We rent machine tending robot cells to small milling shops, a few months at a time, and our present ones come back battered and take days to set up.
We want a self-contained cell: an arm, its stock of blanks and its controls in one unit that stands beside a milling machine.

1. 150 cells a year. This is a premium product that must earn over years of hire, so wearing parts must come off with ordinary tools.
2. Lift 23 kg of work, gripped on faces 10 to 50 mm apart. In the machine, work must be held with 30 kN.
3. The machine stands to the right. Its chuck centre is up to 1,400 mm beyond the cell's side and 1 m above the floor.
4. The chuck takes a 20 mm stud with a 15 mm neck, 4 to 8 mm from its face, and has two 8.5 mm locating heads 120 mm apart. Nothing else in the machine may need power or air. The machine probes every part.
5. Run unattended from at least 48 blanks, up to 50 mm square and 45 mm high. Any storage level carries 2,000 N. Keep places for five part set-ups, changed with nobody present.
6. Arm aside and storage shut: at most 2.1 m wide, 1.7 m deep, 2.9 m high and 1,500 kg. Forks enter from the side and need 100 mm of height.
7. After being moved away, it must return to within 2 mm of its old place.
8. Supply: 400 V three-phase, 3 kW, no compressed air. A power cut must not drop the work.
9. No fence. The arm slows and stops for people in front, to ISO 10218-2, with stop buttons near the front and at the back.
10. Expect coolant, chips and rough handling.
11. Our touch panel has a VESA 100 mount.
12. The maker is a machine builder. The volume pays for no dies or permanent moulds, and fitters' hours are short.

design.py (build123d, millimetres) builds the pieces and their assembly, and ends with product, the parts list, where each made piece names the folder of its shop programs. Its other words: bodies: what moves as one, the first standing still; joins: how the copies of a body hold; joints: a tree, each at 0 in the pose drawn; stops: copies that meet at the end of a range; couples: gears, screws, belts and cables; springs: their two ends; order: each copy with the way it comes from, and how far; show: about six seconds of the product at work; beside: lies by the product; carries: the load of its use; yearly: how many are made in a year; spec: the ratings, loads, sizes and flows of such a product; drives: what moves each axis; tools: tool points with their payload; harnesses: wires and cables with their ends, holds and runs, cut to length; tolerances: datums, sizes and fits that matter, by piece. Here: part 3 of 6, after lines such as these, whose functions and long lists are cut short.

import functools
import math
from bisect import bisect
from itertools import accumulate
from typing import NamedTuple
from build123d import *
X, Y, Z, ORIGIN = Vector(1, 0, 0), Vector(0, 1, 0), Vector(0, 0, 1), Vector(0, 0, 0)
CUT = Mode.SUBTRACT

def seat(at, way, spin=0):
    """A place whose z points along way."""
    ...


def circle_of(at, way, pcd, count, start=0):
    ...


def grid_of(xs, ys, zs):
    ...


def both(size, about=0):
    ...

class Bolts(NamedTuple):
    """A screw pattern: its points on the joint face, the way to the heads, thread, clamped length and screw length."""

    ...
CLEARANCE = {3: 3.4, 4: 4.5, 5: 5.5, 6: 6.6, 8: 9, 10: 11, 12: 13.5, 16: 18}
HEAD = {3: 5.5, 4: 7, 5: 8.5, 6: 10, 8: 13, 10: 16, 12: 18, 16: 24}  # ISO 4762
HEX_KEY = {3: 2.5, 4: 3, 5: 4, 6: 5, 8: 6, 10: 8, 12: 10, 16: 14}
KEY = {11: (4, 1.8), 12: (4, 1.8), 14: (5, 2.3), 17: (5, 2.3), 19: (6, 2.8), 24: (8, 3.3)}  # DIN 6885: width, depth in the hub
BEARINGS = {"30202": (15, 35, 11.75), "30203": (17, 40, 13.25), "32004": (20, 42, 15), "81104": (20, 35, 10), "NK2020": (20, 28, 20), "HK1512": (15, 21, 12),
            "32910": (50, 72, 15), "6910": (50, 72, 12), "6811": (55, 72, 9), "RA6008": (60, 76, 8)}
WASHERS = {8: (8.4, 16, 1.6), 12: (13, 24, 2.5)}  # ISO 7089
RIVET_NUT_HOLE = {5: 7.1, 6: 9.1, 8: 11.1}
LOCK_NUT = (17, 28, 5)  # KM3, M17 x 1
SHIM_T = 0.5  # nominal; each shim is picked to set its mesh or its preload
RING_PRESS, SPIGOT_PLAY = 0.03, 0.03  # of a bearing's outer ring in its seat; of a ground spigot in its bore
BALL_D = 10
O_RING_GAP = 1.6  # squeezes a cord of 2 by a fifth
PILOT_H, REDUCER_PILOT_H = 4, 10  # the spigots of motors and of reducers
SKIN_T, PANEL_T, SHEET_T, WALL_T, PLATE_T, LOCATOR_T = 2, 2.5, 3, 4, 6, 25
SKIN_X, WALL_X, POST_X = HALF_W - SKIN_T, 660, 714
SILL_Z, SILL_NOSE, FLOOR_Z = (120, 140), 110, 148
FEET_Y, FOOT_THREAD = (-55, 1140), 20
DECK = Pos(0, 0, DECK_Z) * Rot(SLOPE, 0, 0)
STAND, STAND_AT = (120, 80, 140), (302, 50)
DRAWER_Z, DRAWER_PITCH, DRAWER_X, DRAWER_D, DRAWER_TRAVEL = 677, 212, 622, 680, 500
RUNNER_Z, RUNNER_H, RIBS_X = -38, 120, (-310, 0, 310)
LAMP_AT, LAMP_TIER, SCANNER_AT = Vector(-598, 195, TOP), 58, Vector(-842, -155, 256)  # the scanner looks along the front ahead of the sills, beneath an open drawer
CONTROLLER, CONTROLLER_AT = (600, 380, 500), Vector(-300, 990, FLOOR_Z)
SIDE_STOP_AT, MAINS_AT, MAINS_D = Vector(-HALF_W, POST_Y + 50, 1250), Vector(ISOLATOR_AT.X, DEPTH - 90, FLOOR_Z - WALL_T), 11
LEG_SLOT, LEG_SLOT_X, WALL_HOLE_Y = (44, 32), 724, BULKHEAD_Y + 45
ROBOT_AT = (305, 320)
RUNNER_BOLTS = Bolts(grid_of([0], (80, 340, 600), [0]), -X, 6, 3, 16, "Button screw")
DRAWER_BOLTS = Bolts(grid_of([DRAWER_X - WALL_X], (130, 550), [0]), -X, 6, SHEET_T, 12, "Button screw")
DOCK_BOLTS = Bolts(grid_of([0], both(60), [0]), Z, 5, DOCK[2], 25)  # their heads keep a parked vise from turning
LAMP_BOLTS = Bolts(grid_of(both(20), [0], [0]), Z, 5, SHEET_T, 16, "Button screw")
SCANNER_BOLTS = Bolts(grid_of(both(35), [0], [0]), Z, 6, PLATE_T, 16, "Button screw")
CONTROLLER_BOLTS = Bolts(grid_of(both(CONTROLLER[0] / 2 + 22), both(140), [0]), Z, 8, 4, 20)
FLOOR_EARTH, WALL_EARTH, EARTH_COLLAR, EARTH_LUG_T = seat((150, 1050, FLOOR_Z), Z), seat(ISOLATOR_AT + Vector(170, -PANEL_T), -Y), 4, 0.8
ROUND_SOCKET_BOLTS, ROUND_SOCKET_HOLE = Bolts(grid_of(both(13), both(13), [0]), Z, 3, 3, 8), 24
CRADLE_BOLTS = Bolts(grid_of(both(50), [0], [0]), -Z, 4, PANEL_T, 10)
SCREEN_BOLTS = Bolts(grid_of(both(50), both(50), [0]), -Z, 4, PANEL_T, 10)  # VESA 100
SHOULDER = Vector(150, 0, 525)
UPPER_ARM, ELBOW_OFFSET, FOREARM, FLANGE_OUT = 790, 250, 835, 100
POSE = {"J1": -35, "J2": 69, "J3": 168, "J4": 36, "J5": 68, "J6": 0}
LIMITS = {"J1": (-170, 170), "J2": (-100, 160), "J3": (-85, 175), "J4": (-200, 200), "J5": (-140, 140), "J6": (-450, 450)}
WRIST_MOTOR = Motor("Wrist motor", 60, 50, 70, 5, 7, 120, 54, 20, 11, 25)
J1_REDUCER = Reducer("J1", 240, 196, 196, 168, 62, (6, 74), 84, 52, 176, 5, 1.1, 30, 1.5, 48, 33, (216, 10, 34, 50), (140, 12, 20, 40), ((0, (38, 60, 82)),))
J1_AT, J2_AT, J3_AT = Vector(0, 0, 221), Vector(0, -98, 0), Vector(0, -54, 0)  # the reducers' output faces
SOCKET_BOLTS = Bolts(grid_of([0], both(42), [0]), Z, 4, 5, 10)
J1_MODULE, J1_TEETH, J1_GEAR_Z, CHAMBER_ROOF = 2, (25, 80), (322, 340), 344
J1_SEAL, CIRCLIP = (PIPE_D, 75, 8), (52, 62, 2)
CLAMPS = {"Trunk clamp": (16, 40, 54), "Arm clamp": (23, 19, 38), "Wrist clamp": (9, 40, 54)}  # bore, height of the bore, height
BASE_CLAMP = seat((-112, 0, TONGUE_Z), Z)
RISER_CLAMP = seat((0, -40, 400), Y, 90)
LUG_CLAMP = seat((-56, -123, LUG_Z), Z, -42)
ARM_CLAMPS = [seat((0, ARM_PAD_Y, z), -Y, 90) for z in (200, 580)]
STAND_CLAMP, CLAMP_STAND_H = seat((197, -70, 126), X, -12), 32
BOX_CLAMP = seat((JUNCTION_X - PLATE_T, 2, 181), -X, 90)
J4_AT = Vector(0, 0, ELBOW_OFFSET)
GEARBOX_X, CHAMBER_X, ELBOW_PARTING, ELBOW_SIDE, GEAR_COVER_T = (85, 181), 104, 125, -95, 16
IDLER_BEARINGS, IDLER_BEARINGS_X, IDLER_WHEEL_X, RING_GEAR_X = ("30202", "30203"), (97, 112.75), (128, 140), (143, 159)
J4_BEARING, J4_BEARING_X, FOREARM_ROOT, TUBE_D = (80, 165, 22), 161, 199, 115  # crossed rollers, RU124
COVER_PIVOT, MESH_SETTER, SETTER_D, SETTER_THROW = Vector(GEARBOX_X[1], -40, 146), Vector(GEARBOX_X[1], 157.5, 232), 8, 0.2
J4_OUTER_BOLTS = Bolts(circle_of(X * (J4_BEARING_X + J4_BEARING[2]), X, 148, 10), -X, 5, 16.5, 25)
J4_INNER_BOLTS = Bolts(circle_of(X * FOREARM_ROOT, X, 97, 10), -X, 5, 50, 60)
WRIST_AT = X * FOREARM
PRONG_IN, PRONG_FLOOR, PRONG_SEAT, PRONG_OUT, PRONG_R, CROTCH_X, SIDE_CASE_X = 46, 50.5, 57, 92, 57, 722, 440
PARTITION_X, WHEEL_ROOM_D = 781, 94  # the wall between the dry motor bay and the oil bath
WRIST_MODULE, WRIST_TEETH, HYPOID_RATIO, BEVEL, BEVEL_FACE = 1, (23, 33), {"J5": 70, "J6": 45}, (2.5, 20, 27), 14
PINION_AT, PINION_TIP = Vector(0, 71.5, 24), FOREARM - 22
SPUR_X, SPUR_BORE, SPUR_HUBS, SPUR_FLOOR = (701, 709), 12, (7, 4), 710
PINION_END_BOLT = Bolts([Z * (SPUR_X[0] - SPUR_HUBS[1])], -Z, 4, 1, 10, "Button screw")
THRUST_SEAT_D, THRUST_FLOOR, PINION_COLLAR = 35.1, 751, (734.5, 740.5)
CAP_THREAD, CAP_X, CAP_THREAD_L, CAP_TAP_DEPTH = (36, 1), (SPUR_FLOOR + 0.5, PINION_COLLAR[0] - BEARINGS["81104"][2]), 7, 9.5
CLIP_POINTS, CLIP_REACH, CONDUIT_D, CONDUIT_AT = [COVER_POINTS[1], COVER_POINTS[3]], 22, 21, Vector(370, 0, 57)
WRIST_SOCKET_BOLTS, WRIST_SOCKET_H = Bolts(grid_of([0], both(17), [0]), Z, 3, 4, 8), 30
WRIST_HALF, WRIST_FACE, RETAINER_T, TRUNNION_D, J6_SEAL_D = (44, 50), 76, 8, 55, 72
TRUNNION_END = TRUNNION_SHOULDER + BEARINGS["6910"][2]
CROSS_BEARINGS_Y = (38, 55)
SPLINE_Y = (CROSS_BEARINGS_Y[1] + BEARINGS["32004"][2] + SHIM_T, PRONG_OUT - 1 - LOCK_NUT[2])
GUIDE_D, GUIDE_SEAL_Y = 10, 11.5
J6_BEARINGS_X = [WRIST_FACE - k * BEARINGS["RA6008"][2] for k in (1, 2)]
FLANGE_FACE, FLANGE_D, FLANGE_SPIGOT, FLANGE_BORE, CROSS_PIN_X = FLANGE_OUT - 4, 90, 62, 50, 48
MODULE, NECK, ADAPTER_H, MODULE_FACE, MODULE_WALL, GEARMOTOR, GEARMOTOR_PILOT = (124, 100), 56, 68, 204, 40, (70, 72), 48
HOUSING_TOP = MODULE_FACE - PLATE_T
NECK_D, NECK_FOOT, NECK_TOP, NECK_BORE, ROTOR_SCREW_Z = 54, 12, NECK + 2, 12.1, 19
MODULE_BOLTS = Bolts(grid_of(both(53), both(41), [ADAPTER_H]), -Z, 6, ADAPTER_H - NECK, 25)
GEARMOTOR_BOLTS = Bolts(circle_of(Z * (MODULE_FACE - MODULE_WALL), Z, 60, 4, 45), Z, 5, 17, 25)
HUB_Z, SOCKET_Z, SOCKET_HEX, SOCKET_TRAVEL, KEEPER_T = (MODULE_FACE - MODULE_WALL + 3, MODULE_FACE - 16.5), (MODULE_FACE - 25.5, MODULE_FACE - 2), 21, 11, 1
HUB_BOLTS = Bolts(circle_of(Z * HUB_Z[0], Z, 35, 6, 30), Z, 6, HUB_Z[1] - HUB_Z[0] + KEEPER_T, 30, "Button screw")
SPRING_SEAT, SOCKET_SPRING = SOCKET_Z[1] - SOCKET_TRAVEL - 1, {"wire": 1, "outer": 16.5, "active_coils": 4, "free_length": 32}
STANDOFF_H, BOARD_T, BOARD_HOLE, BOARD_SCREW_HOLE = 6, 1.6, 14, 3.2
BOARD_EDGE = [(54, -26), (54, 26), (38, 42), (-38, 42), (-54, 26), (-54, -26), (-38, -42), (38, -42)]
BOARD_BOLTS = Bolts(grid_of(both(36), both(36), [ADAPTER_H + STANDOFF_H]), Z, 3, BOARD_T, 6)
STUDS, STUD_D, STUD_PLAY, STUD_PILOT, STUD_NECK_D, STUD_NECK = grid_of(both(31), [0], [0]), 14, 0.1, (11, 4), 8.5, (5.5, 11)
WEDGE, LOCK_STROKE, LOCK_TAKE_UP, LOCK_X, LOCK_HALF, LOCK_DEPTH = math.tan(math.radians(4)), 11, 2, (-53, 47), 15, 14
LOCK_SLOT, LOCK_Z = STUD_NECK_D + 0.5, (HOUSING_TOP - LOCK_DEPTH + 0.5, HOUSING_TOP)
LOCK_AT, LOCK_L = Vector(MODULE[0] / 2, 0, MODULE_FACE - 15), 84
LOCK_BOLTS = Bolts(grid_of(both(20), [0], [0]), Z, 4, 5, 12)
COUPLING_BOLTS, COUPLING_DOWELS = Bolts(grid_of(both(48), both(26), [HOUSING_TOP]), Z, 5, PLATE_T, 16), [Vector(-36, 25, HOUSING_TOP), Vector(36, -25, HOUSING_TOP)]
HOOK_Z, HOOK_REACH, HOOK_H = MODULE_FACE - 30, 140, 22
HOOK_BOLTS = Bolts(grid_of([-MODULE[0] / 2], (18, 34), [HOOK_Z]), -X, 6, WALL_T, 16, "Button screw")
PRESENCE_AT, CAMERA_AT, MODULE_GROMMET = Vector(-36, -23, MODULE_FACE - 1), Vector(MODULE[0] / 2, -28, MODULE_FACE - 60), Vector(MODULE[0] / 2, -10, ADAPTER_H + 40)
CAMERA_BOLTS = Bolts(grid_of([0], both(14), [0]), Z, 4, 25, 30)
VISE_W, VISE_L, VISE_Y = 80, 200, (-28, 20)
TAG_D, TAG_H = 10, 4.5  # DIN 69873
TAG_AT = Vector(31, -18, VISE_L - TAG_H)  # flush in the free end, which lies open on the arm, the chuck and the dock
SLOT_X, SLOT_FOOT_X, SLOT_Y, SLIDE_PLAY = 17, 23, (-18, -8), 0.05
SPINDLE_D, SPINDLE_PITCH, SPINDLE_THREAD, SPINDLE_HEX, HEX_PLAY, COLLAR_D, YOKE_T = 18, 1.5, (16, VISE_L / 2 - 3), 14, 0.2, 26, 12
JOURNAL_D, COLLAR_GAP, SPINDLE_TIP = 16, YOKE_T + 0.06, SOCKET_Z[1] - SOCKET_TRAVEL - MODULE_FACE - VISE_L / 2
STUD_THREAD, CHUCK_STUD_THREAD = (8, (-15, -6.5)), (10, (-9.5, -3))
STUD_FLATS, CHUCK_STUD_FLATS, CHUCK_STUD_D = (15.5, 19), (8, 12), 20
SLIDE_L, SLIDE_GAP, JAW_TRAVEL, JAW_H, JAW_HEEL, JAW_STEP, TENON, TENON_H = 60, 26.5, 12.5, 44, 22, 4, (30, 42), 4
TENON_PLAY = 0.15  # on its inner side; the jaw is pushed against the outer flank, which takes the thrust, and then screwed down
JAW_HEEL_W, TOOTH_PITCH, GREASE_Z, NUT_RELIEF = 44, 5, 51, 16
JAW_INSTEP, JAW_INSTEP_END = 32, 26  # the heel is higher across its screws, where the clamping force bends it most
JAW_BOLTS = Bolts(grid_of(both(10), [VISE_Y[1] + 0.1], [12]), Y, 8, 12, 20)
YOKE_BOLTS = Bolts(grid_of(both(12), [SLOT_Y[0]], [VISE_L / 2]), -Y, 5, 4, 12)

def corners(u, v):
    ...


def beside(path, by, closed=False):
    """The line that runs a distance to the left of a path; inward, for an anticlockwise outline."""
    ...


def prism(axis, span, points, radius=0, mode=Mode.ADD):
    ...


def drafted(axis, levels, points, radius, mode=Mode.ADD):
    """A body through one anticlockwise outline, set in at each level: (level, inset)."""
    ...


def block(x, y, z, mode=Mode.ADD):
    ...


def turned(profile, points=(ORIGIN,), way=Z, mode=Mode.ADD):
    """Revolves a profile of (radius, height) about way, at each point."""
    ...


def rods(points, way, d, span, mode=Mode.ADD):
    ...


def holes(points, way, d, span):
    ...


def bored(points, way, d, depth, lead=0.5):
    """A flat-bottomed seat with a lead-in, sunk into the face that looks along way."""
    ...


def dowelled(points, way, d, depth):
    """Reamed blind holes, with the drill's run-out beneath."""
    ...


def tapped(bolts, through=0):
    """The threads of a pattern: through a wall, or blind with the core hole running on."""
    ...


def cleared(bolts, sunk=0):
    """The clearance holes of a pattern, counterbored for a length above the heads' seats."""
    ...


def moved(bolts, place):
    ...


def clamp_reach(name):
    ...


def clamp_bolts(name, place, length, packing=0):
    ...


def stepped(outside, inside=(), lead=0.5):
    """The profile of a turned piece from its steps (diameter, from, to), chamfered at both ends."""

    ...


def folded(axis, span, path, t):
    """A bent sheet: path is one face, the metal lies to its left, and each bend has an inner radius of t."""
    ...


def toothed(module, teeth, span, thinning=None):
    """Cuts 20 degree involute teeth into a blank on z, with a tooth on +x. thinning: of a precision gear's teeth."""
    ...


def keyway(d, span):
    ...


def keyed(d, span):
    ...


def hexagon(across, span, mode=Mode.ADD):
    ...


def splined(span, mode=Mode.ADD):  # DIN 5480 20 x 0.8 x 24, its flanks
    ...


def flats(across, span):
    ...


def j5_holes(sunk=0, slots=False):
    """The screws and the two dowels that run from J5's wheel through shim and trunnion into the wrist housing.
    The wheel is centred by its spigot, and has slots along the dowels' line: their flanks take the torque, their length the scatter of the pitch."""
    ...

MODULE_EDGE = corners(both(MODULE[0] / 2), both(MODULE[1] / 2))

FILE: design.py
def make_module_housing():
    """The gearmotor's flange closes the board's room; studs, lock slide and drive hub lie in blind pockets before it."""
    floor, pocket = MODULE_FACE - MODULE_WALL, (LOCK_X[0] - LOCK_TAKE_UP, LOCK_X[1] + LOCK_STROKE)
    with BuildPart() as part:
        prism("z", (ADAPTER_H, HOUSING_TOP), MODULE_EDGE, 9)
        prism("z", (ADAPTER_H, floor), [(57, -28), (57, 28), (40, 45), (-40, 45), (-57, 28), (-57, -28), (-40, -45), (40, -45)], 10, CUT)
        prism("z", (HOUSING_TOP - LOCK_DEPTH, HOUSING_TOP), corners(pocket, both(LOCK_HALF + 0.2)), 4.2, CUT)
        holes([ORIGIN], Z, GEARMOTOR_PILOT + 0.04, (floor, HOUSING_TOP))
        cleared(GEARMOTOR_BOLTS, MODULE_WALL)
        for bolts in (MODULE_BOLTS, COUPLING_BOLTS, HOOK_BOLTS, moved(LOCK_BOLTS, seat(LOCK_AT, X))):
            tapped(bolts)
        dowelled(COUPLING_DOWELS, Z, 5, 7)
        holes([PRESENCE_AT], Z, 12, (-MODULE_WALL, 1))  # M12 x 1
        holes([LOCK_AT], X, 9, (pocket[1] - LOCK_AT.X, 0))
        holes([MODULE_GROMMET], X, 16, (-6, 0))
        tapped(moved(CAMERA_BOLTS, seat(CAMERA_AT, X)), 8)
    return part.part


def slotted(xs, width, span):
    """A slot along x between two centres."""
    prism("z", span, corners((xs[0] - width / 2, xs[1] + width / 2), both(width / 2)), width / 2 - 0.01, CUT)


def make_coupling_plate():
    """The hard face that the vise is drawn against. One stud is centred in the bore, and the slot takes up their pitch."""
    span = (HOUSING_TOP, MODULE_FACE)
    with BuildPart() as part:
        prism("z", span, corners(both(MODULE[0] / 2 - 1), both(33)), 8)
        holes(STUDS[:1], Z, STUD_D, span)
        slotted(both(1.5, STUDS[1].X), STUD_D, span)
        holes([ORIGIN], Z, SOCKET_HEX + 1, span)
        holes([PRESENCE_AT], Z, 15, (-PLATE_T, 1))
        cleared(COUPLING_BOLTS)
        holes(COUPLING_DOWELS, Z, 5.02, (0, PLATE_T))
    return part.part


def lock_ramps():
    """The foot and the crest (x, z) of the ramp under each stud."""
    rim = (STUD_D - STUD_PLAY) / 2
    touch, under = math.sqrt(rim**2 - LOCK_SLOT**2 / 4), MODULE_FACE - STUD_NECK[1] - (rim - STUD_NECK_D / 2) * WEDGE
    return [[(p.X + x, under - (x - touch) * WEDGE) for x in (LOCK_X[0] - STUDS[0].X, 9)] for p in STUDS]


def make_lock_slide():
    """Two keyholes with self-locking ramps pass under the studs' heads and draw the vise in with 4 kN."""
    (tail, nose), span, (first, (foot, crest)) = LOCK_X, LOCK_Z, lock_ramps()
    with BuildPart() as part:
        prism("y", both(LOCK_HALF), [(tail, HOUSING_TOP), *first, (first[1][0], foot[1]), foot, crest, (crest[0], span[0]), (nose, span[0]), (nose, HOUSING_TOP)])
        prism("z", span, corners(LOCK_X, both(LOCK_HALF)), 4.5, Mode.INTERSECT)
        prism("z", span, corners((STUDS[0].X - LOCK_STROKE, crest[0]), both(LOCK_SLOT / 2)), 4.2, CUT)
        slotted((-LOCK_STROKE, LOCK_TAKE_UP), SOCKET_HEX + 1, span)
        holes([p - X * LOCK_STROKE for p in STUDS], Z, STUD_D + 1, span)
        holes([Z * LOCK_AT.Z], X, 5, (crest[0], nose))
    return part.part


def make_drawer_hook():
    """Reaches under a drawer's lip from the side of the module, so that the vise stays outside the cabinet."""
    root = -MODULE[0] / 2
    with BuildPart() as part:
        folded("z", both(14, HOOK_Z), [(-HOOK_REACH + WALL_T, -HOOK_H), (-HOOK_REACH + WALL_T, -WALL_T), (root, -WALL_T), (root, 42)], WALL_T)
        cleared(HOOK_BOLTS)
    return part.part


def make_module_board():
    with BuildPart() as part:
        prism("z", (0, BOARD_T), BOARD_EDGE)
        holes([ORIGIN], Z, BOARD_HOLE, (0, BOARD_T))
        holes([(p.X, p.Y) for p in BOARD_BOLTS.points], Z, BOARD_SCREW_HOLE, (0, BOARD_T))
    return part.part


def make_drive_hub():
    with BuildPart() as part:
        turned(stepped([(GEARMOTOR_PILOT - 2, *HUB_Z)], [(SOCKET_HEX, *HUB_Z)]))
        hexagon(SOCKET_HEX + HEX_PLAY, HUB_Z, CUT)
        cleared(HUB_BOLTS)
    return part.part


def make_socket_keeper():
    """Stops the socket by the corners of its hexagon."""
    with BuildPart() as part:
        turned(corners((SOCKET_HEX / 2 + 0.3, GEARMOTOR_PILOT / 2 - 1), (HUB_Z[1], HUB_Z[1] + KEEPER_T)))
        cleared(HUB_BOLTS)
    return part.part


def make_socket_spring():
    return make_ring(SOCKET_SPRING["outer"] - 2 * SOCKET_SPRING["wire"], SOCKET_SPRING["outer"], SPRING_SEAT - HUB_Z[0])


def make_drive_socket():
    """It gives way to the spindle's end, and its spring pushes it on once it has turned into line."""
    rear, front = SOCKET_Z
    with BuildPart() as part:
        turned(stepped([(24, rear, HUB_Z[1]), (SOCKET_HEX - 0.2, HUB_Z[1], front)], [(17, rear, SPRING_SEAT), (SPINDLE_HEX, SPRING_SEAT, front)]))
        hexagon(SOCKET_HEX, SOCKET_Z, Mode.INTERSECT)
        hexagon(SPINDLE_HEX + HEX_PLAY, SOCKET_Z, CUT)
    return part.part


def t_section(play, top):
    x, foot, (low, high) = SLOT_X - play, SLOT_FOOT_X - play, (SLOT_Y[0] + play, SLOT_Y[1] - play)
    return [(-foot, low), (foot, low), (foot, high), (x, high), (x, top), (-x, top), (-x, high), (-foot, high)]


def make_vise_body():
    with BuildPart() as part:
        block(both(VISE_W / 2), VISE_Y, (0, VISE_L))
        prism("z", (0, VISE_L), t_section(0, VISE_Y[1]), mode=CUT)
        tapped(Bolts(STUDS, -Z, STUD_THREAD[0], 0, -STUD_THREAD[1][0]))
        bored(STUDS, -Z, STUD_PILOT[0], STUD_PILOT[1] + 0.5, 0.3)
        cleared(YOKE_BOLTS, 6)
        holes([Z * VISE_L / 2], Y, 10, (VISE_Y[0], SLOT_Y[0]))
        holes([TAG_AT], Z, TAG_D + 0.1, (0, TAG_H))
        holes([(0, VISE_Y[0], VISE_L / 2 + p.Y) for p in DOCK_BOLTS.points], Y, 9, (0, 6))  # clock it on chuck and dock
    return part.part


def make_spindle():
    """M18 x 1.5, left-handed on the side of the hexagon and right-handed beyond the collars."""
    (relief, end), groove, collar = SPINDLE_THREAD, COLLAR_GAP / 2, 12
    steps = [(15.9, SPINDLE_TIP, -end), (SPINDLE_D, -end, -relief), (15.7, -relief, -collar), (COLLAR_D, -collar, -groove), (JOURNAL_D, -groove, groove),
             (COLLAR_D, groove, collar), (15.7, collar, relief), (SPINDLE_D, relief, end)]
    with BuildPart() as part:
        turned(stepped(steps))
        with PolarLocations(SPINDLE_HEX / 2 + 2, 6, 30):
            with Locations((0, 0, SPINDLE_TIP)):
                Box(4, 10, -2 * SPINDLE_TIP - VISE_L, mode=CUT)
    return part.part


def make_yoke():
    span, r = both(YOKE_T / 2, VISE_L / 2), JOURNAL_D / 2 + 0.05
    with BuildPart() as part:
        block(both(SLOT_X - 0.1), (SLOT_Y[0], 12), span)
        prism("z", span, [(-r, 14), (-r, -r, JOURNAL_D / 2), (r, -r, JOURNAL_D / 2), (r, 14)], mode=CUT)
        tapped(YOKE_BOLTS)
    return part.part


def make_slide():
    """Its inner end is at z = 0; the cross groove takes the jaw's thrust."""
    top = JAW_BOLTS.points[0].Y
    with BuildPart() as part:
        prism("z", (0, SLIDE_L), t_section(SLIDE_PLAY, top))
        holes([ORIGIN], Z, SPINDLE_D, (0, SLIDE_L))
        holes([ORIGIN], Z, SPINDLE_D + 0.5, (0, NUT_RELIEF))
        block(both(SLOT_X), (top - TENON_H, top), TENON, CUT)
        tapped(JAW_BOLTS)
        holes([Z * GREASE_Z], Y, 3.5, (SLOT_Y[0], top))  # takes grease to the thread and on to the guideway
    return part.part


def make_jaw():
    """The toothed steps grip blanks from 8 to 58, and stand clear of the module; larger work takes other jaws."""
    foot, nose = JAW_BOLTS.points[0].Y, JAW_TRAVEL - SLIDE_GAP
    top, instep, heel, back = foot + JAW_H, foot + JAW_INSTEP, foot + JAW_HEEL, nose + 17
    with BuildPart() as part:
        prism("x", both(VISE_W / 2), [(foot, nose), (top - JAW_STEP, nose), (top - JAW_STEP, nose + JAW_STEP), (top, nose + JAW_STEP), (top, back),
                                      (instep, back), (instep, JAW_INSTEP_END), (heel, JAW_INSTEP_END), (heel, SLIDE_L), (foot, SLIDE_L)])
        block(both(SLOT_X - 1), (foot - TENON_H + 0.5, foot), (TENON[0] + TENON_PLAY, TENON[1]))
        for side in (-1, 1):
            prism("y", (foot, instep), corners(sorted((side * JAW_HEEL_W / 2, side * VISE_W)), (back, 2 * SLIDE_L)), 10, CUT)
        with Locations(seat((0, top, nose + JAW_STEP - 1.5), Y)):
            with GridLocations(TOOTH_PITCH, 0, VISE_W // TOOTH_PITCH - 1, 1):
                Cylinder(TOOTH_PITCH / 2, 2 * JAW_STEP, mode=CUT)
        cleared(JAW_BOLTS, JAW_H)
        holes([Z * GREASE_Z], Y, 6, (foot, heel))  # grease nipple
    return part.part


def make_coupling_stud():
    """A pilot centres it in the vise; under its head it is coned like the lock slide's ramp."""
    (d, span), (pilot, length), head = STUD_THREAD, STUD_PILOT, STUD_D - STUD_PLAY
    neck, under = STUD_NECK_D / 2, STUD_NECK[1]
    with BuildPart() as part:
        turned(stepped([(d, *span), (6.2, span[1], -length), (pilot - 0.02, -length, 0), (head, 0, STUD_FLATS[1])], lead=1))
        turned([(neck, STUD_NECK[0]), (neck + 5, STUD_NECK[0]), (neck + 5, under + 5 * WEDGE), (neck, under)], mode=CUT)
        flats(11, STUD_FLATS)
    return part.part


def make_chuck_stud():
    d, span = CHUCK_STUD_THREAD
    with BuildPart() as part:
        turned(stepped([(d, *span), (7.8, span[1], 0), (CHUCK_STUD_D, 0, 4), (15, 4, CHUCK_STUD_FLATS[0]), (CHUCK_STUD_D, *CHUCK_STUD_FLATS)], lead=1))
        flats(17, CHUCK_STUD_FLATS)
    return part.part


def make_left_hand_slide():
    """Its thread is M18 x 1.5 LH."""
    return make_slide()


def make_right_hand_slide():
    """Its thread is M18 x 1.5."""
    return make_slide()


# ================================================================ bought parts
# Bearings, dowels, lip seals and caps have their nominal sizes; their grip comes from their own and their seats' tolerances
def make_screw(size, length):
    r = HEAD[size] / 2
    with BuildPart() as part:
        turned([(0, -length), (size / 2, -length), (size / 2, 0), (r, 0), (r, 0.9 * size), (r - 0.1 * size, size), (0, size)])
        hexagon(HEX_KEY[size], (0.45 * size, size), CUT)
    return part.part


def make_button_screw(size, length):
    r, high = 0.95 * size if size < 6 else 5.25, 0.55 * size
    with BuildPart() as part:
        turned([(0, -length), (size / 2, -length), (size / 2, 0), (r, 0), (0.9 * r, 0.4 * high), (0.5 * r, high), (0, high)])
        hexagon(max(size - 2, 2.5), (0.3 * high, high), CUT)
    return part.part


def make_set_screw(size, length):
    with BuildPart() as part:
        turned(stepped([(size, -length, 0)]))
        hexagon(size / 2, (-2, 0), CUT)
    return part.part


def make_nut(size, across, high):
    with BuildPart() as part:
        hexagon(across, (0, high))
        holes([ORIGIN], Z, size, (0, high))
    return part.part


def make_lock_nut():
    _, outside, width = LOCK_NUT
    with BuildPart() as part:
        add(make_ring(*LOCK_NUT))
        with PolarLocations(outside / 2, 4):
            Box(4, 4, 2 * width, mode=CUT)
    return part.part


def rivet_nut_thread(size, t):
    return -t - 1 - 1.3 * size, -t - 1


def make_rivet_nut(size, t):  # as set in a sheet of t
    d, (end, start) = RIVET_NUT_HOLE[size], rivet_nut_thread(size, t)
    with BuildPart() as part:
        turned(stepped([(d - 0.2, end, start), (d + 1.5, start, -t), (d, -t, 0)], [(size, end, start), (size + 0.8, start, 0)], 0))
    return part.part


def make_sealing_cap():
    d = BEARINGS[IDLER_BEARINGS[0]][1]
    with BuildPart() as part:
        turned(stepped([(d, -7, 0)]))
        holes([ORIGIN], Z, d - 4, (-7, -2))
    return part.part


def make_earth_stud():
    with BuildPart() as part:
        turned(stepped([(14, 0, EARTH_COLLAR), (6, EARTH_COLLAR, 18)]))
    return part.part


def make_dowel(d, length):
    with BuildPart() as part:
        turned(stepped([(d, 0, length)]))
    return part.part


def make_eccentric_pin():
    with BuildPart() as part:
        turned(stepped([(5.97, -7.5, 1)]))
        turned(stepped([(SETTER_D, 0, GEAR_COVER_T)]), [X * SETTER_THROW])
        hexagon(4, (GEAR_COVER_T - 4, GEAR_COVER_T), CUT)
    return part.part


def make_key(width, length):
    with BuildPart() as part:
        prism("x", (0, width), corners(both(width / 2), (0, length)), width / 2 - 0.01)
    return part.part


def make_ring(bore, outside, width):
    with BuildPart() as part:
        turned(corners((bore / 2, outside / 2), (0, width)))
    return part.part


def make_circlip():
    _, outside, t = CIRCLIP
    lugs = grid_of([outside / 2 - 1.5], both(5), [0])
    with BuildPart() as part:
        add(make_ring(*CIRCLIP))
        rods(lugs, Z, 6, (0, t))
        holes(lugs, Z, 2.5, (0, t))
        block((0, outside), both(2.5), (0, t), CUT)
    return part.part


def make_inner_ring(name):
    bore, outside, width = BEARINGS[name]
    return make_ring(bore, bore + 0.36 * (outside - bore), width)


def make_outer_ring(name):
    bore, outside, width = BEARINGS[name]
    return make_ring(bore + 0.36 * (outside - bore) + 0.1, outside, width)


def make_thrust_bearing(half):
    """The shaft washer with the roller cage stands on z = 0, the housing washer beyond it."""
    bore, outside, width = BEARINGS["81104"]
    with BuildPart() as part:
        turned(corners((bore / 2, outside / 2 - 0.15), (0, width - 2.8)) if half == "inner" else corners((bore / 2 + 0.5, outside / 2), (width - 2.75, width)))
    return part.part


def make_needle_bearing(name):
    bore, outside, width = BEARINGS[name]
    return make_ring(bore + 0.04, outside, width)

def make_lip_seal(bore, outside, width):
    r, rim = bore / 2, outside / 2
    wall = (rim - r) / 4
    with BuildPart() as part:
        turned([(rim, 0), (rim, width), (r + wall, width), (r, 0.4 * width), (r, 0.2 * width), (r + wall, 0.2 * width), (r + 2 * wall, width - wall), (rim - wall, width - wall), (rim - wall, 0)])
    return part.part


def make_o_ring(bore, cord):
    with BuildPart() as part:
        Torus((bore + cord) / 2, cord / 2)
    return part.part


def make_grease_nipple():
    with BuildPart() as part:
        turned([(0, -5.5), (3, -5.5), (3, 3), (2, 5), (3.2, 8), (2, 10), (0, 10)])
        hexagon(7, (0, 3))
    return part.part


def make_j4_bearing(ring):
    bore, outside, width = J4_BEARING
    to_ring = seat(X * J4_BEARING_X, X).inverse()
    with BuildPart() as part:
        race = [(58, 0), (58, 6), (63, width / 2), (58, width - 6), (58, width)]
        if ring == "inner":
            turned([(bore / 2, width), (bore / 2, 0), *race])
            cleared(moved(J4_INNER_BOLTS, to_ring))
        else:
            turned([(outside / 2, width), (outside / 2, 0), *[(r + 0.06, z) for r, z in race]])
            cleared(moved(J4_OUTER_BOLTS, to_ring), 6)
    return part.part


def motor_inside(motor):
    """Bore of the frame, outside of the bearings, and where the winding and the brake lie."""
    return motor.square - 12, motor.shaft_d + 20, (16, round(0.66 * motor.length)), (round(0.7 * motor.length), motor.length - 12)


def motor_sockets(motor):
    """Mouth and way out of the power socket and of the encoder socket."""
    if motor is WRIST_MOTOR:
        return [(Vector(-12, y, motor.length + motor.cap), Z) for y in both(11)]
    return [(Vector(motor.square / 2 + 14, 0, motor.length - 20), X), (Vector(motor.cap_d / 2 + 8, 0, motor.length + motor.cap / 2 - 2), X)]


def make_motor_frame(motor):
    half, (bore, race, _, _) = motor.square / 2, motor_inside(motor)
    flat = (motor.pcd / 2 - HEAD[motor.screw] / 2 - 2) * math.sqrt(2) - half
    with BuildPart() as part:
        prism("z", (0, motor.flange), corners(both(half), both(half)), half / 5)
        prism("z", (motor.flange, motor.length), [(half, -flat), (half, flat), (flat, half), (-flat, half), (-half, flat), (-half, -flat), (-flat, -half), (flat, -half)], 3)
        rods([ORIGIN], Z, motor.pilot, (-PILOT_H, 0))
        if motor is not WRIST_MOTOR:
            rods([motor_sockets(motor)[0][0]], X, 26, (-16, 0))
        turned(stepped([(motor.shaft_d + 1, -PILOT_H, 2), (race, 2, 12), (bore, 12, motor.length - 12), (race, motor.length - 12, motor.length - 2), (motor.shaft_d + 1, motor.length - 2, motor.length)], lead=0), mode=CUT)
        cleared(motor.bolts(ORIGIN, Z))
    return part.part


def make_motor_winding(motor):
    bore, _, span, _ = motor_inside(motor)
    with BuildPart() as part:
        turned(corners((0.3 * bore + 0.5, bore / 2), span))
        holes(circle_of(ORIGIN, Z, 0.78 * bore, 12), Z, 0.1 * bore, span)
    return part.part


def make_motor_rotor(motor):
    """Keyed shaft with its magnets, brake disc and code disc."""
    (bore, _, span, (disc, _)), d, end = motor_inside(motor), motor.shaft_d, motor.length
    with BuildPart() as part:
        turned(stepped([(d, -motor.shaft, 12), (d + 4, 12, span[0]), (0.6 * bore, *span), (d + 4, span[1], disc), (0.8 * bore, disc, disc + 3), (d + 4, disc + 3, end - 12), (d, end - 12, end + 3), (0.5 * motor.cap_d, end + 3, end + 5)]))
        keyed(d, (1 - motor.shaft, -8))
    return part.part


def make_motor_bearing(motor):
    return make_ring(motor.shaft_d + 0.06, motor_inside(motor)[1], 10)


def make_motor_brake(motor):
    bore, _, _, (disc, end) = motor_inside(motor)
    with BuildPart() as part:
        turned(corners((motor.shaft_d / 2 + 5, bore / 2), (disc + 3.3, end)))
    return part.part


def make_motor_encoder(motor):
    r = 0.36 * motor.cap_d
    with BuildPart() as part:
        turned([(r - 3, 0), (r, 0), (r, 9), (0, 9), (0, 7), (r - 3, 7)], [Z * motor.length])
    return part.part


def make_motor_cap(motor):
    r, end = motor.cap_d / 2, motor.length + motor.cap
    edge = [(p.X, p.Y) for p in circle_of(ORIGIN, Z, motor.cap_d * 1.05, 8, 22.5)]
    with BuildPart() as part:
        drafted("z", [(motor.length, 0), (end - 0.3 * motor.cap, 0.03 * r), (end, 0.16 * r)], edge, 0.4 * r)
        holes([ORIGIN], Z, 1.56 * r, (motor.length, end - 5))
        if motor is not WRIST_MOTOR:
            rods([motor_sockets(motor)[1][0]], X, 17, (-14, 0))
            prism("z", (end - 1.5, end), corners(both(0.5 * r), both(0.25 * r)), 3, CUT)
            holes(circle_of(Z * end, Z, 1.36 * r, 4, 45), Z, 0.14 * r, (-3, 0))
    return part.part


def make_reducer_case(r):
    """The pin ring, with the outer tracks of the two main bearings."""
    (front, back), low, high = r.flange, r.discs[0][0] - 0.25, r.discs[1][1] + 0.25
    spigot = back + REDUCER_PILOT_H
    end = max(spigot, r.length)
    outside = [step for step in ((r.nose, 6, front), (r.d, front, back), (r.pilot, back, spigot), (r.nose, spigot, end)) if step[2] > step[1]]
    inside = [step for step in ((r.carrier + 14, 6, 13), (r.carrier + 0.1, 13, low), (r.pin_circle + 1, low, high), (r.carrier + 0.1, high, r.length), (r.pin_circle + 4, r.length, end)) if step[2] > step[1]]
    with BuildPart() as part:
        turned(stepped(outside, inside))
        rods(circle_of(ORIGIN, Z, r.pin_circle, r.pins), Z, r.pin_d, (low, high))
        for z in r.races:
            holes([ORIGIN], Z, r.carrier + BALL_D + 0.06, both(BALL_D / 2, z))
        cleared(r.case_bolts(), back - front - r.case_screws[2])
    return part.part


def make_reducer_carrier(r):
    low, high = r.discs[0][0] - 0.25, r.discs[1][1] + 0.25
    with BuildPart() as part:
        for span, z in zip(((0, low), (high, r.length)), r.races):
            track = both(BALL_D / 2 + 0.05, z)
            turned(stepped([(r.carrier, span[0], track[0]), (r.carrier - BALL_D - 0.1, *track), (r.carrier, track[1], span[1])], [(r.bore, *span)]))
        rods([-p for p in r.crank_points], Z, r.cam_d - 2 * r.throw - 1, (low, high))
        holes(r.crank_points, Z, r.cam_d - 6 + 0.06, (6, r.length))
        tapped(r.carrier_bolts())
    return part.part


def make_main_bearing(r):
    """A caged row of rollers."""
    with BuildPart() as part:
        turned(corners(both(1.5, r.carrier / 2), both(1.5)))
        rods(circle_of(ORIGIN, Z, r.carrier, round(r.carrier / 6)), Z, BALL_D, both(BALL_D / 2))
    return part.part


def make_cycloid_disc(r):
    """One lobe fewer than the ring has pins."""
    count, points = 8 * (r.pins - 1), []
    for k in range(count):
        t = 2 * math.pi * k / count
        slow, fast = Vector(math.cos(t), math.sin(t)), Vector(math.cos(r.pins * t), math.sin(r.pins * t))
        normal = (slow * (r.pin_circle / 2) - fast * (r.throw * r.pins)).normalized()
        points.append(slow * (r.pin_circle / 2) - fast * r.throw - normal * (r.pin_d / 2 + 0.15))
    with BuildPart() as part:
        with BuildSketch():
            with BuildLine():
                for k in range(0, count, 8):
                    Spline([points[(k + 4 + i) % count] for i in range(9)])
            make_face()
            Circle(r.bore / 2 + r.throw + 1, mode=CUT)
            with PolarLocations(r.crank_points[0].X, 6):
                Circle(r.cam_d / 2 + 0.04, mode=CUT)
        extrude(amount=r.discs[0][1] - r.discs[0][0])
    return part.part


def make_crank(r):
    """A crankshaft with two opposed cams on needle rollers, and its planet gear."""
    span = (r.length + 1, r.length + 9)
    with BuildPart() as part:
        rods([ORIGIN], Z, r.module * (r.planet + 2), span)
        toothed(r.module, r.planet, span)
        rods([ORIGIN], Z, r.cam_d - 6, (6.2, span[0]))
        for side, (low, high) in zip((1, -1), r.discs):
            rods([X * side * r.throw], Z, r.cam_d, (low + 0.5, high - 0.5))
    return part.part


def input_screw(r, motor, out):
    """A point on the input gear's set screw, that far from the motor's shaft."""
    return Vector(-motor.shaft_d / 2 - out, 0, r.length + 24)


def make_input_gear(r, motor):
    start = r.length + 12
    with BuildPart() as part:
        rods([ORIGIN], Z, r.module * (r.sun + 2), (r.length - 1, start - 1.5))
        toothed(r.module, r.sun, (r.length - 1, start - 1.5))
        rods([ORIGIN], Z, motor.shaft_d + 14, (start - 1.5, start + motor.shaft - 7))
        holes([ORIGIN], Z, motor.shaft_d, (start, start + motor.shaft))
        keyway(motor.shaft_d, (start, start + motor.shaft))
        holes([input_screw(r, motor, 0)], -X, 5, (-2, 7))
    return part.part


def make_centre_gear():
    r, (low, high) = J1_REDUCER, J1_GEAR_Z
    foot = J1_AT.Z + r.length + 0.5
    with BuildPart() as part:
        turned(stepped([(r.module * (r.sun + 2), foot, low - 3), (J1_MODULE * (J1_TEETH[1] + 2), low - 3, high)], [(60, foot, low - 1), (67, low - 1, low), (BEARINGS["6811"][1] - RING_PRESS, low, high)], 0))
        turned(corners((45, 90), (low - 3, low)), mode=CUT)
        toothed(r.module, r.sun, (foot, low - 3))
        toothed(J1_MODULE, J1_TEETH[1], J1_GEAR_Z)
    return part.part


def make_hypoid_pinion():
    d, rear, (start, end), neck = SPUR_BORE, PINION_END_BOLT.points[0].Z + 0.3, PINION_COLLAR, PARTITION_X + 10
    journal, seat_d = BEARINGS["HK1512"][0], BEARINGS["81104"][0]
    with BuildPart() as part:
        turned(stepped([(d, rear, SPUR_X[1]), (journal, SPUR_X[1], CAP_X[1] + 1), (seat_d, CAP_X[1] + 1, start), (34, start, end), (seat_d, end, neck)]))
        turned([(0, neck), (6.8, neck), (6.8, PINION_TIP - 18), (5.8, PINION_TIP), (0, PINION_TIP)])
        prism("x", (d / 2 - 2.5, d), corners(both(KEY[d][0] / 2), (SPUR_X[1] - 11, SPUR_X[1] - 1)), 1.99, CUT)
        tapped(PINION_END_BOLT)
    return part.part


def make_hypoid_wheel(axis):
    face, back = PINION_AT.Y + 7, PRONG_OUT - 1
    with BuildPart() as part:
        turned([(0, face + 3), (32, face + 3), (32, face), (45, face), (45, back), (0, back)])
        with PolarLocations(38.5, HYPOID_RATIO[axis]):
            with Locations(Pos(0, 0, face) * Rot(0, 0, 30)):
                Box(18, 1.5, 5, mode=CUT)
        if axis == "J5":
            turned(stepped([(16, TRUNNION_END - 5, TRUNNION_END + SHIM_T), (TRUNNION_D, TRUNNION_END + SHIM_T, face + 4)]))
            j5_holes(back, slots=True)
        else:
            turned(stepped([(27, SPLINE_Y[0], SPLINE_Y[0] + 1.5), (48, SPLINE_Y[0] + 1.5, face + 4)], lead=0))
            splined(SPLINE_Y, CUT)
            holes([ORIGIN], Z, 34, (SPLINE_Y[1], back))
    return part.part


def bevel_teeth(teeth, mate):
    """Straight bevel teeth on z whose cones meet at the origin; gives the root cone's inner and outer point."""
    module = BEVEL[0]
    pitch = Vector(module * teeth / 2, 0, module * mate / 2)
    inner = 1 - BEVEL_FACE / pitch.length
    up = Vector(pitch.Z, 0, -pitch.X).normalized() * module
    flank = [(-1.6, 0.9), (0, 0.72), (0.9, 0.33)]  # height over the pitch cone and half thickness, in modules
    edge = [pitch + up * h + Y * (side * w * module) for side in (1, -1) for h, w in flank[::side]]
    tooth = Solid.make_loft([Wire.make_polygon([p * f for p in edge]) for f in (inner, 1)], ruled=True)
    with PolarLocations(0, teeth):
        add(tooth)
    root = pitch - up * 1.25
    return [(root.X * f, root.Z * f) for f in (inner + 0.01, 0.99)]


def make_bevel_pinion():
    r, bore, shoulder, end = BEARINGS["32004"][0] / 2, GUIDE_D + 1.5, CROSS_BEARINGS_Y[0] - SHIM_T, PRONG_OUT - 1
    with BuildPart() as part:
        toe, heel = bevel_teeth(BEVEL[1], BEVEL[2])
        turned([(0, toe[1]), toe, heel, (heel[0] - 1, shoulder - 0.5), (13.5, shoulder - 0.5), (13.5, shoulder), (r, shoulder), (r, SPLINE_Y[0] - 0.5), (0, SPLINE_Y[0] - 0.5)])
        splined([y - 0.5 for y in SPLINE_Y])
        rods([ORIGIN], Z, LOCK_NUT[0], (SPLINE_Y[0], end))
        holes([ORIGIN], Z, bore, (0, end))
    return part.part


def make_bevel_wheel():
    bore, end = BEARINGS["RA6008"][0] - 0.06, J6_BEARINGS_X[1]
    with BuildPart() as part:
        toe, heel = bevel_teeth(BEVEL[2], BEVEL[1])
        turned([(18, toe[1]), toe, heel, (heel[0], 28), (34, 30), (34, end - 4), (32.5, end - 2), (32.5, end), (bore / 2, end), (bore / 2, 33), (18, 33)])
        holes([Z * CROSS_PIN_X], X, 5, both(40))
    return part.part


def make_clamp(name, half):
    bore, centre, height = CLAMPS[name]
    with BuildPart() as part:
        prism("z", (0, centre) if half == "base" else (centre, height), corners(both(12), both(clamp_reach(name) + 7)), 4)
        turned([(0, -12), (bore / 2 + 2, -12), (bore / 2, -8), (bore / 2, 8), (bore / 2 + 2, 12), (0, 12)], [Z * centre], X, CUT)
        cleared(clamp_bolts(name, Location(), 0))
    return part.part


def make_conduit_clip():
    """A rubber-lined clip: the screw is at the origin, the conduit runs along x."""
    centre = Vector(0, -CLIP_REACH, CONDUIT_D / 2 + 1)
    with BuildPart() as part:
        rods([centre], X, CONDUIT_D + 5, both(7.5))
        block(both(7.5), (-CLIP_REACH, 5), (0, 1))
        holes([centre], X, CONDUIT_D, both(7.5))
        holes([ORIGIN], Z, CLEARANCE[4], (0, 1))
    return part.part


def make_grommet(hole, wall, bore):
    with BuildPart() as part:
        turned(stepped([(hole + 3, -wall - 1.5, -wall), (hole, -wall, 0), (hole + 4, 0, 1.5)], [(bore, -wall - 1.5, 1.5)]))
    return part.part


def make_gland():
    with BuildPart() as part:
        turned(stepped([(20, -10, 0), (22, 0, 26)], lead=1))
        for span in ((0, 5), (12, 21)):
            hexagon(24, span)
        holes([ORIGIN], Z, MAINS_D, (-10, 26))
    return part.part


def make_leg_grommet():
    edge = corners(*(both(size / 2) for size in LEG_SLOT))
    with BuildPart() as part:
        for span, inset in (((-WALL_T - 1.5, -WALL_T), -1.5), ((-WALL_T, 0), 0), ((0, 1.5), -2)):
            prism("z", span, beside(edge, inset, True), 15 - inset)
        prism("z", (-WALL_T - 1.5, 1.5), beside(edge, 3, True), 12, CUT)
    return part.part


def make_wrist_socket():
    """Its four spring terminals lie under a screw cap, where the slip ring's leads are pushed in and released."""
    with BuildPart() as part:
        prism("z", (0, 4), corners(both(13), both(22)), 5)
        prism("z", (4, WRIST_SOCKET_H), corners(both(13), both(13)), 4)
        rods([Z * 15], X, 18, (0, 20))
        holes([ORIGIN], Z, 14.2, (0, 2))
        holes([ORIGIN], Z, 10, (0, 6))
        holes([ORIGIN], Z, 20, (6, WRIST_SOCKET_H))
        block((-2, 11), both(6), (18, 23))
        cleared(WRIST_SOCKET_BOLTS)
    return part.part


def make_socket_cap():
    with BuildPart() as part:
        turned(stepped([(20, -5, 0), (24, 0, 3)]))
        block(both(1), both(8), (1.5, 3), CUT)
    return part.part


def make_slip_ring(half):
    with BuildPart() as part:
        if half == "stator":
            rods([ORIGIN], Z, 22, (40, 88))
            holes([ORIGIN], Z, 12.1, (50, 88))
        else:
            turned(stepped([(12, 50.2, FLANGE_FACE + ROTOR_SCREW_Z + 6)]))
    return part.part


def make_panel_socket():
    with BuildPart() as part:
        prism("z", (0, 5), corners(both(22), both(48)), 4)
        prism("z", (5, 24), corners(both(21), both(36)), 4)
        block(both(17), both(32), (-10, 0))
        cleared(SOCKET_BOLTS)
    return part.part


def make_round_socket():
    with BuildPart() as part:
        prism("z", (0, ROUND_SOCKET_BOLTS.grip), corners(both(17), both(17)), 4)
        turned(stepped([(23, -10, 18)]))
        cleared(ROUND_SOCKET_BOLTS)
    return part.part


def make_pendant_cradle():
    """A pocket on the wall, open at the top, with a gap in its floor for the cable; y points down."""
    with BuildPart() as part:
        prism("z", (0, 66), corners(both(106), both(60)), 6)
        block(both(101), (-60, 54), (12, 61), CUT)
        block(both(40), both(60), (12, 66), CUT)
        tapped(CRADLE_BOLTS)
    return part.part


def make_teach_pendant():
    with BuildPart() as part:
        prism("z", (12.5, 60.5), corners(both(100), (-240, 54)), 20)
        prism("z", (59.5, 60.5), corners(both(75), (-185, -70)), 3, CUT)
        turned([(0, 0), (10, 0), (10, 10), (16, 10), (16, 20, 6), (0, 22)], [(65, -213, 60.5)])
    return part.part


def make_battery_box():
    with BuildPart() as part:
        prism("z", (0, 5), corners(both(22), both(48)), 4)
        prism("z", (5, 62), corners(both(21), both(35)), 8)
        cleared(SOCKET_BOLTS)
    return part.part


def make_gearmotor(half):
    face, (d, length) = MODULE_FACE - MODULE_WALL, GEARMOTOR
    with BuildPart() as part:
        if half == "case":
            turned(stepped([(d, face - length, face), (GEARMOTOR_PILOT, face, face + 2)]))
            turned(stepped([(50.1, face - 20, face - 12), (44.1, face - 12, face + 2)], lead=0), mode=CUT)
            tapped(GEARMOTOR_BOLTS)
        else:
            turned(stepped([(50, face - 19.95, face - 12.05), (44, face - 12.05, HUB_Z[0])]))
            tapped(HUB_BOLTS)
    return part.part


def make_lock(half):
    """A geared motor with a self-locking lead screw: its rod stays where it is without power."""
    shoulder = LOCK_X[1] - LOCK_AT.X
    with BuildPart() as part:
        if half == "case":
            prism("z", (0, LOCK_BOLTS.grip), corners(both(25), both(14)), 8)
            turned(stepped([(28, 1, LOCK_L)]))
            holes([ORIGIN], Z, 8.06, (0, 8))
            holes([ORIGIN], Z, 12.1, (8, 20 + LOCK_STROKE))
            cleared(LOCK_BOLTS)
        else:
            turned(stepped([(5, shoulder - 6, shoulder), (8, shoulder, 8 + LOCK_TAKE_UP), (12, 8 + LOCK_TAKE_UP, 20)], lead=0.3))
    return part.part


def make_sensor(length):
    """Inductive, M12 x 1; its face is at z = 0."""
    with BuildPart() as part:
        turned(stepped([(12, -length, 0)]))
    return part.part


def make_camera():
    with BuildPart() as part:
        prism("z", (0, 25), corners(both(13), both(22)), 3)
        rods([Z * 13], Y, 18, (22, 28))
        cleared(CAMERA_BOLTS)
    return part.part


def make_standoff():
    with BuildPart() as part:
        hexagon(5.5, (0, STANDOFF_H))
        rods([ORIGIN], Z, 3, (-5, 0))
        holes([ORIGIN], Z, 3, (0.6, STANDOFF_H))
    return part.part


def make_foot(anchored=False):
    with BuildPart() as part:
        if anchored:  # the lug takes an M12 floor anchor, which holds the cell down against the arm's hardest stop
            prism("z", (0, 10), corners(both(24), (0, 100)), 12)
            holes([Y * 80], Z, CLEARANCE[12], (0, 10))
        turned([(0, 0), (40, 0), (40, 12), (28, 22), (28, SILL_Z[0] - 18), (FOOT_THREAD / 2, SILL_Z[0] - 18), (FOOT_THREAD / 2, SILL_Z[1]), (0, SILL_Z[1])])
        hexagon(55, (SILL_Z[0] - 18, SILL_Z[0]))
    return part.part


def make_stand_cap():
    edge = corners(both(STAND[0] / 2), both(STAND[1] / 2))
    with BuildPart() as part:
        prism("z", (0, 5), edge, 2 * SHEET_T)
        prism("z", (-15, 0), beside(edge, SHEET_T, True), SHEET_T)
    return part.part


def make_runner(half):
    """On the wall at x = 0; a pair of lugs on each member ends the travel."""
    h, width = RUNNER_H / 2, WALL_X - DRAWER_X
    with BuildPart() as part:
        if half == "rail":
            folded("y", (10, DRAWER_D + 4), [(-26, 22 - h), (-26, -h), (0, -h), (0, h), (-26, h), (-26, h - 22)], 3)
            block((-22, -3), (DRAWER_D, DRAWER_D + 4), both(30))
            for z in both(24):
                block((-9, -3), (DRAWER_D - DRAWER_TRAVEL - 30, DRAWER_D - DRAWER_TRAVEL - 15), both(6, z))
            cleared(RUNNER_BOLTS)
        else:
            block((-22.9, -10), (10, DRAWER_D), both(h - 6.1))
            block((-20, -13), (10, DRAWER_D), both(h - 3.1))
            block((-width, -22), (10, DRAWER_D), both(16))
            for z in both(24):
                block((-10, -3.1), (DRAWER_D - 15, DRAWER_D), both(6, z))
            holes(RUNNER_BOLTS.points, -X, 16, (0, width))
            tapped(DRAWER_BOLTS)
    return part.part


def make_lamp_base():
    with BuildPart() as part:
        rods([ORIGIN], Z, 62, (-22, 0))
        tapped(LAMP_BOLTS)
    return part.part


def make_lamp_tiers(count):
    with BuildPart() as part:
        turned(stepped([(60, -LAMP_TIER, 0)], lead=2), [-Z * LAMP_TIER * k for k in range(count)])
    return part.part


def make_scanner_body():
    with BuildPart() as part:
        prism("z", (-82, 0), [(-54, -54, 40), (54, -54, 12), (54, 52, 8), (-54, 52, 40)])
        tapped(SCANNER_BOLTS)
    return part.part


def make_scanner_window():
    with BuildPart() as part:
        turned([(0, -136), (48, -136), (48, -128), (42, -126), (50, -82), (0, -82)])
    return part.part


def make_controller():
    w, d, h = CONTROLLER
    with BuildPart() as part:
        prism("z", (0, h), corners(both(w / 2), both(d / 2)), 6)
        block(both(w / 2 + 36), both(d / 2 - 30), (0, 4))
        cleared(CONTROLLER_BOLTS)
    return part.part


def make_touchscreen():
    with BuildPart() as part:
        prism("z", (0, 45), corners(both(190), both(140)), 12)
        prism("z", (44, 45), corners(both(170), both(115)), 2, CUT)
        tapped(SCREEN_BOLTS)
    return part.part


def make_switch(half, knob=None, panel=PANEL_T):
    """A switch for a 22 panel hole: the operator in front, the contact block behind."""
    with BuildPart() as part:
        if half == "block":
            block(both(22), both(22), (-52, -panel))
            holes([ORIGIN], Z, 22, (-20, 0))
        else:
            turned(stepped([(22, -18, 0), (60, 0, 4), (28, 4, 20)]))
            block((10, 12.6), both(1.5), (-SKIN_T, 0))
            if knob == "mushroom":
                turned([(0, 19), (20, 19), (20, 32, 8), (0, 34)])
            else:
                prism("z", (19, 36), corners(both(7), both(28)), 5)
    return part.part


# ================================================================ where every copy goes, in the order of assembly
# Socket screws are 12.9. Threads in the arm, the tool and the vises get locking and sealing compound, and the faces of gear cover,
# side case, trunnions, retainer, wire guide's collar and wrist socket get flange sealant; neither is drawn
COPIES, BODIES, JOINS, JOINTS, COUPLES, DRIVES, STOPS, SPRINGS = {}, {"frame": []}, [], [], [], [], [], []
CELL = Location()
BASE = DECK * Pos(*ROBOT_AT) * Rot(0, 0, -90)
F1 = BASE * Rot(0, 0, POSE["J1"])
F2 = F1 * Pos(SHOULDER) * Rot(0, POSE["J2"], 0)
F3 = F2 * Pos(0, 0, UPPER_ARM) * Rot(0, -POSE["J3"], 0)
F4 = F3 * Pos(J4_AT) * Rot(POSE["J4"], 0, 0)
F5 = F4 * Pos(WRIST_AT) * Rot(0, -POSE["J5"], 0)
F6 = F5 * seat(ORIGIN, X, POSE["J6"])
TOOL = F6 * Pos(0, 0, FLANGE_FACE)
GRIP = TOOL * seat((0, JAW_BOLTS.points[0].Y + JAW_H - JAW_STEP, MODULE_FACE + VISE_L / 2), Y)
MOTORS = {}  # axis: motor, place, frame's copy, cap's copy
ARM_HOLDS = {  # clamp, body, place, length of its screws
    "riser": ("Trunk clamp", "turret", F1 * RISER_CLAMP, 60),
    "lug": ("Arm clamp", "turret", F1 * LUG_CLAMP, 50),
    "low": ("Arm clamp", "upper arm", F2 * ARM_CLAMPS[0], 50),
    "high": ("Arm clamp", "upper arm", F2 * ARM_CLAMPS[1], 50),
    "stand": ("Arm clamp", "elbow", F3 * STAND_CLAMP * Pos(0, 0, CLAMP_STAND_H), 80),
    "box": ("Wrist clamp", "elbow", F3 * BOX_CLAMP, 60),
    "base": ("Trunk clamp", "frame", BASE * BASE_CLAMP, 60),
}
CLAMP_CAPS = {}  # hold: the copy that closes it


def point(frame, *at):
    return [round(v, 3) for v in (frame * Pos(*at or (ORIGIN,))).position]


def heading(frame, way=Z):
    return [round(v, 6) for v in ((frame * Pos(way)).position - frame.position).normalized()]


def copy_of(piece, body, place):
    COPIES.setdefault(piece, []).append(place)
    name = f"{piece}-{len(COPIES[piece])}"
    BODIES.setdefault(body, []).append(name)
    return name


def placed(piece, shape):
    return [place * shape for place in COPIES[piece]]


def hinge(name, on, moves, place, **more):
    JOINTS.append({"name": name, "type": "hinge", "on": on, "moves": moves, "at": point(place), "axis": heading(place), **more})


def slide(name, on, moves, place, span, **more):
    hinge(name, on, moves, place, type="slide", range=span, **more)


def main_axis(name, on, moves, place):
    hinge(name, on, moves, place, range=[end - POSE[name] for end in LIMITS[name]])


def couple(follows, drive, ratio, *between, **more):
    COUPLES.append({"follows": follows, "drive": drive, "ratio": ratio, "between": between, **more})


def meshing(teeth, spin, toward, mate):
    """How a gear must be turned to mesh with one that is turned by spin; toward: its direction from that one."""
    bearing = math.degrees(math.atan2(toward[1], toward[0]))
    return bearing + 180 + ((bearing - spin) * teeth + 180) / mate


class Bench:
    """The steps that build the cell, or one of its sub-assemblies."""

    def __init__(self, name=""):
        self.name, self.steps = name, []

    def step(self, names, way, travel, *onward):
        """onward: further straight moves, from the place outward."""
        route = {"path": [[round(v * travel, 3) for v in way], *map(list, onward)]} if onward else {"from": way, "travel": travel}
        self.steps.append({"put": names, **(route if self.steps else {})})
        return names

    def put(self, piece, body, place, way=Z, travel=60, *onward, **joins):
        """One copy, which comes from way in its own coordinates; joins: kind = copy or copies."""
        (name,) = self.step([copy_of(piece, body, place)], heading(place, way), travel, *onward)
        JOINS.extend([name, other, kind] for kind, others in joins.items() for other in ([others] if isinstance(others, str) else others))
        return name

    def row(self, piece, body, places, travel=60, **joins):
        names = self.step([copy_of(piece, body, place) for place in places], heading(places[0]), travel)
        JOINS.extend([name, other, kind] for kind, other in joins.items() for name in names)
        return names

    def screws(self, bolts, body, frame=CELL, *onward):
        names = [copy_of(f"{bolts.kind} M{bolts.size}x{bolts.length}", body, frame * seat(p + bolts.way * bolts.grip, bolts.way)) for p in bolts.points]
        self.step(names, heading(frame, bolts.way), bolts.length + 2, *onward)

    def rivet_nuts(self, bolts, t, sheet, body="frame", frame=CELL):
        self.row(f"Rivet nut M{bolts.size} grip {t:g}", body, [frame * seat(p, bolts.way) for p in bolts.points], 20, crimp=sheet)

    def screws_on_washers(self, bolts, body, frame):
        self.row(f"Washer M{bolts.size}", body, [frame * seat(p + bolts.way * bolts.grip, bolts.way) for p in bolts.points])
        self.screws(bolts._replace(grip=bolts.grip + WASHERS[bolts.size][2]), body, frame)

    def o_ring(self, bore, body, floor):
        self.put(f"O ring {bore}x2", body, floor * Pos(0, 0, O_RING_GAP / 2), Z, 20)

    def plug(self, port, body, frame):
        at, way, size, _ = port
        self.put(f"Set screw M{size}x{max(size, 8)}", body, frame * seat(at, way), Z, 14)

    def earth_nut(self, stud):
        washer = stud * Pos(0, 0, EARTH_COLLAR + EARTH_LUG_T)
        self.put("Earth lock washer", "frame", washer, Z, 20)
        self.put("Nut M6", "frame", washer * Pos(0, 0, 0.7), Z, 20)

    def screws_from_beside(self, bolts, body, frame):
        """Each screw is brought in from outside the pattern."""
        middle = sum(bolts.points, ORIGIN) / len(bolts.points)
        for p in bolts.points:
            self.screws(bolts._replace(points=[p]), body, frame, Vector(heading(frame, bolts.way)) * 5, Vector(heading(frame, p - middle)) * 40)

    def dowels(self, d, length, points, way, body, frame, into):
        self.row(f"Dowel {d}x{length}", body, [frame * seat(p - way * length / 2, way) for p in points], length, press=into)

    def bearing(self, name, place, way, shaft, housing, travel=40):
        """shaft, housing: (body, the copy that the ring is pressed on or in, if it is)."""
        rings = [copy_of(f"Bearing {name} {ring}", body, place) for ring, (body, *_) in (("inner", shaft), ("outer", housing))]
        JOINS.extend([ring, holder[1], "press"] for ring, holder in zip(rings, (shaft, housing)) if len(holder) > 1)
        self.step(rings, heading(place, way), travel)

    def add(self, group, frame, way, travel, *onward):
        self.steps.append({"group": group.name, "steps": group.steps})
        self.step([f"@{group.name}"], heading(frame, way), travel, *onward)


def motor_group(axis, motor, body, place, spin, rating):
    """A motor on a bench of its own; rating: N m rated and peak, and degrees a second, at the joint."""
    bench, rotor = Bench(f"{axis} motor unit"), f"{axis} rotor"
    fixed = [copy_of(f"{motor.name} {part}", body, place) for part in ("frame", "cap", "winding", "brake", "encoder")]
    fixed += [copy_of(f"{motor.name} bearing", body, place * Pos(0, 0, z)) for z in (2, motor.length - 12)]
    shaft = copy_of(f"{motor.name} rotor", rotor, place * Rot(0, 0, spin))
    bench.step([*fixed, shaft], None, 0)
    hinge(rotor, body, rotor, place)
    DRIVES.append({"joint": axis, "by": [fixed[0], shaft], **dict(zip(("rated", "peak", "speed"), rating)), "brake": True})
    MOTORS[axis] = motor, place, *fixed[:2]
    return bench


def mount_motor(bench, axis, group, body, travel=70):
    motor, place, *_ = MOTORS[axis]
    bench.o_ring(motor.pilot - 5, body, place * Pos(0, 0, -PILOT_H - O_RING_GAP))
    bench.add(group, place, Z, travel)
    bench.screws(motor.bolts(ORIGIN, Z), body, place)


def mount_reducer(bench, r, case_body, carrier_body, place, sense):
    """sense: how the carrier turns in the case as the axis turns. Gives the first crank, and the turn of the input gear."""
    axis, turn = r.name, sense * POSE[r.name]
    carrier, wound = place * Rot(0, 0, turn), -r.pins * turn
    bench.o_ring(r.pilot - 5, case_body, place * seat(Z * (r.flange[1] + REDUCER_PILOT_H + O_RING_GAP), -Z))
    case = copy_of(f"{axis} reducer case", case_body, place)
    rest = [copy_of(f"{axis} reducer carrier", carrier_body, carrier), copy_of(f"{axis} reducer seal", case_body, place * Pos(0, 0, 6))]
    rest += [copy_of(f"{axis} main bearing", case_body, place * Pos(0, 0, z)) for z in r.races]
    cranks = []
    for k, at in enumerate(r.crank_points, 1):
        cranks.append(copy_of(f"{axis} crankshaft", f"{axis} crank {k}", carrier * Pos(at) * Rot(0, 0, wound)))
        hinge(f"{axis} crank {k}", carrier_body, f"{axis} crank {k}", carrier * Pos(at))
        couple(f"{axis} crank {k}", f"{axis} disc 1", -1, cranks[-1], f"{axis} cycloid disc-1", unit=True)
    for k, side in enumerate((0, 180), 1):
        disc = carrier * Pos(circle_of(ORIGIN, Z, 2 * r.throw, 1, wound + side)[0])
        rest.append(copy_of(f"{axis} cycloid disc", f"{axis} disc {k}", disc * Pos(0, 0, r.discs[k - 1][0]) * Rot(0, 0, side)))
        hinge(f"{axis} disc {k}", f"{axis} crank 1", f"{axis} disc {k}", disc * Pos(r.crank_points[0] + Z * r.discs[k - 1][0]))
        couple(f"{axis} disc {k}", axis, sense * r.pins, rest[-1], case, unit=True)
    bench.step([case, *rest, *cranks], heading(place, -Z), 80)
    bench.screws(r.case_bolts(), case_body, place)
    return cranks[0], meshing(r.planet, 0, (-1, 0), r.sun) + r.ratio * turn
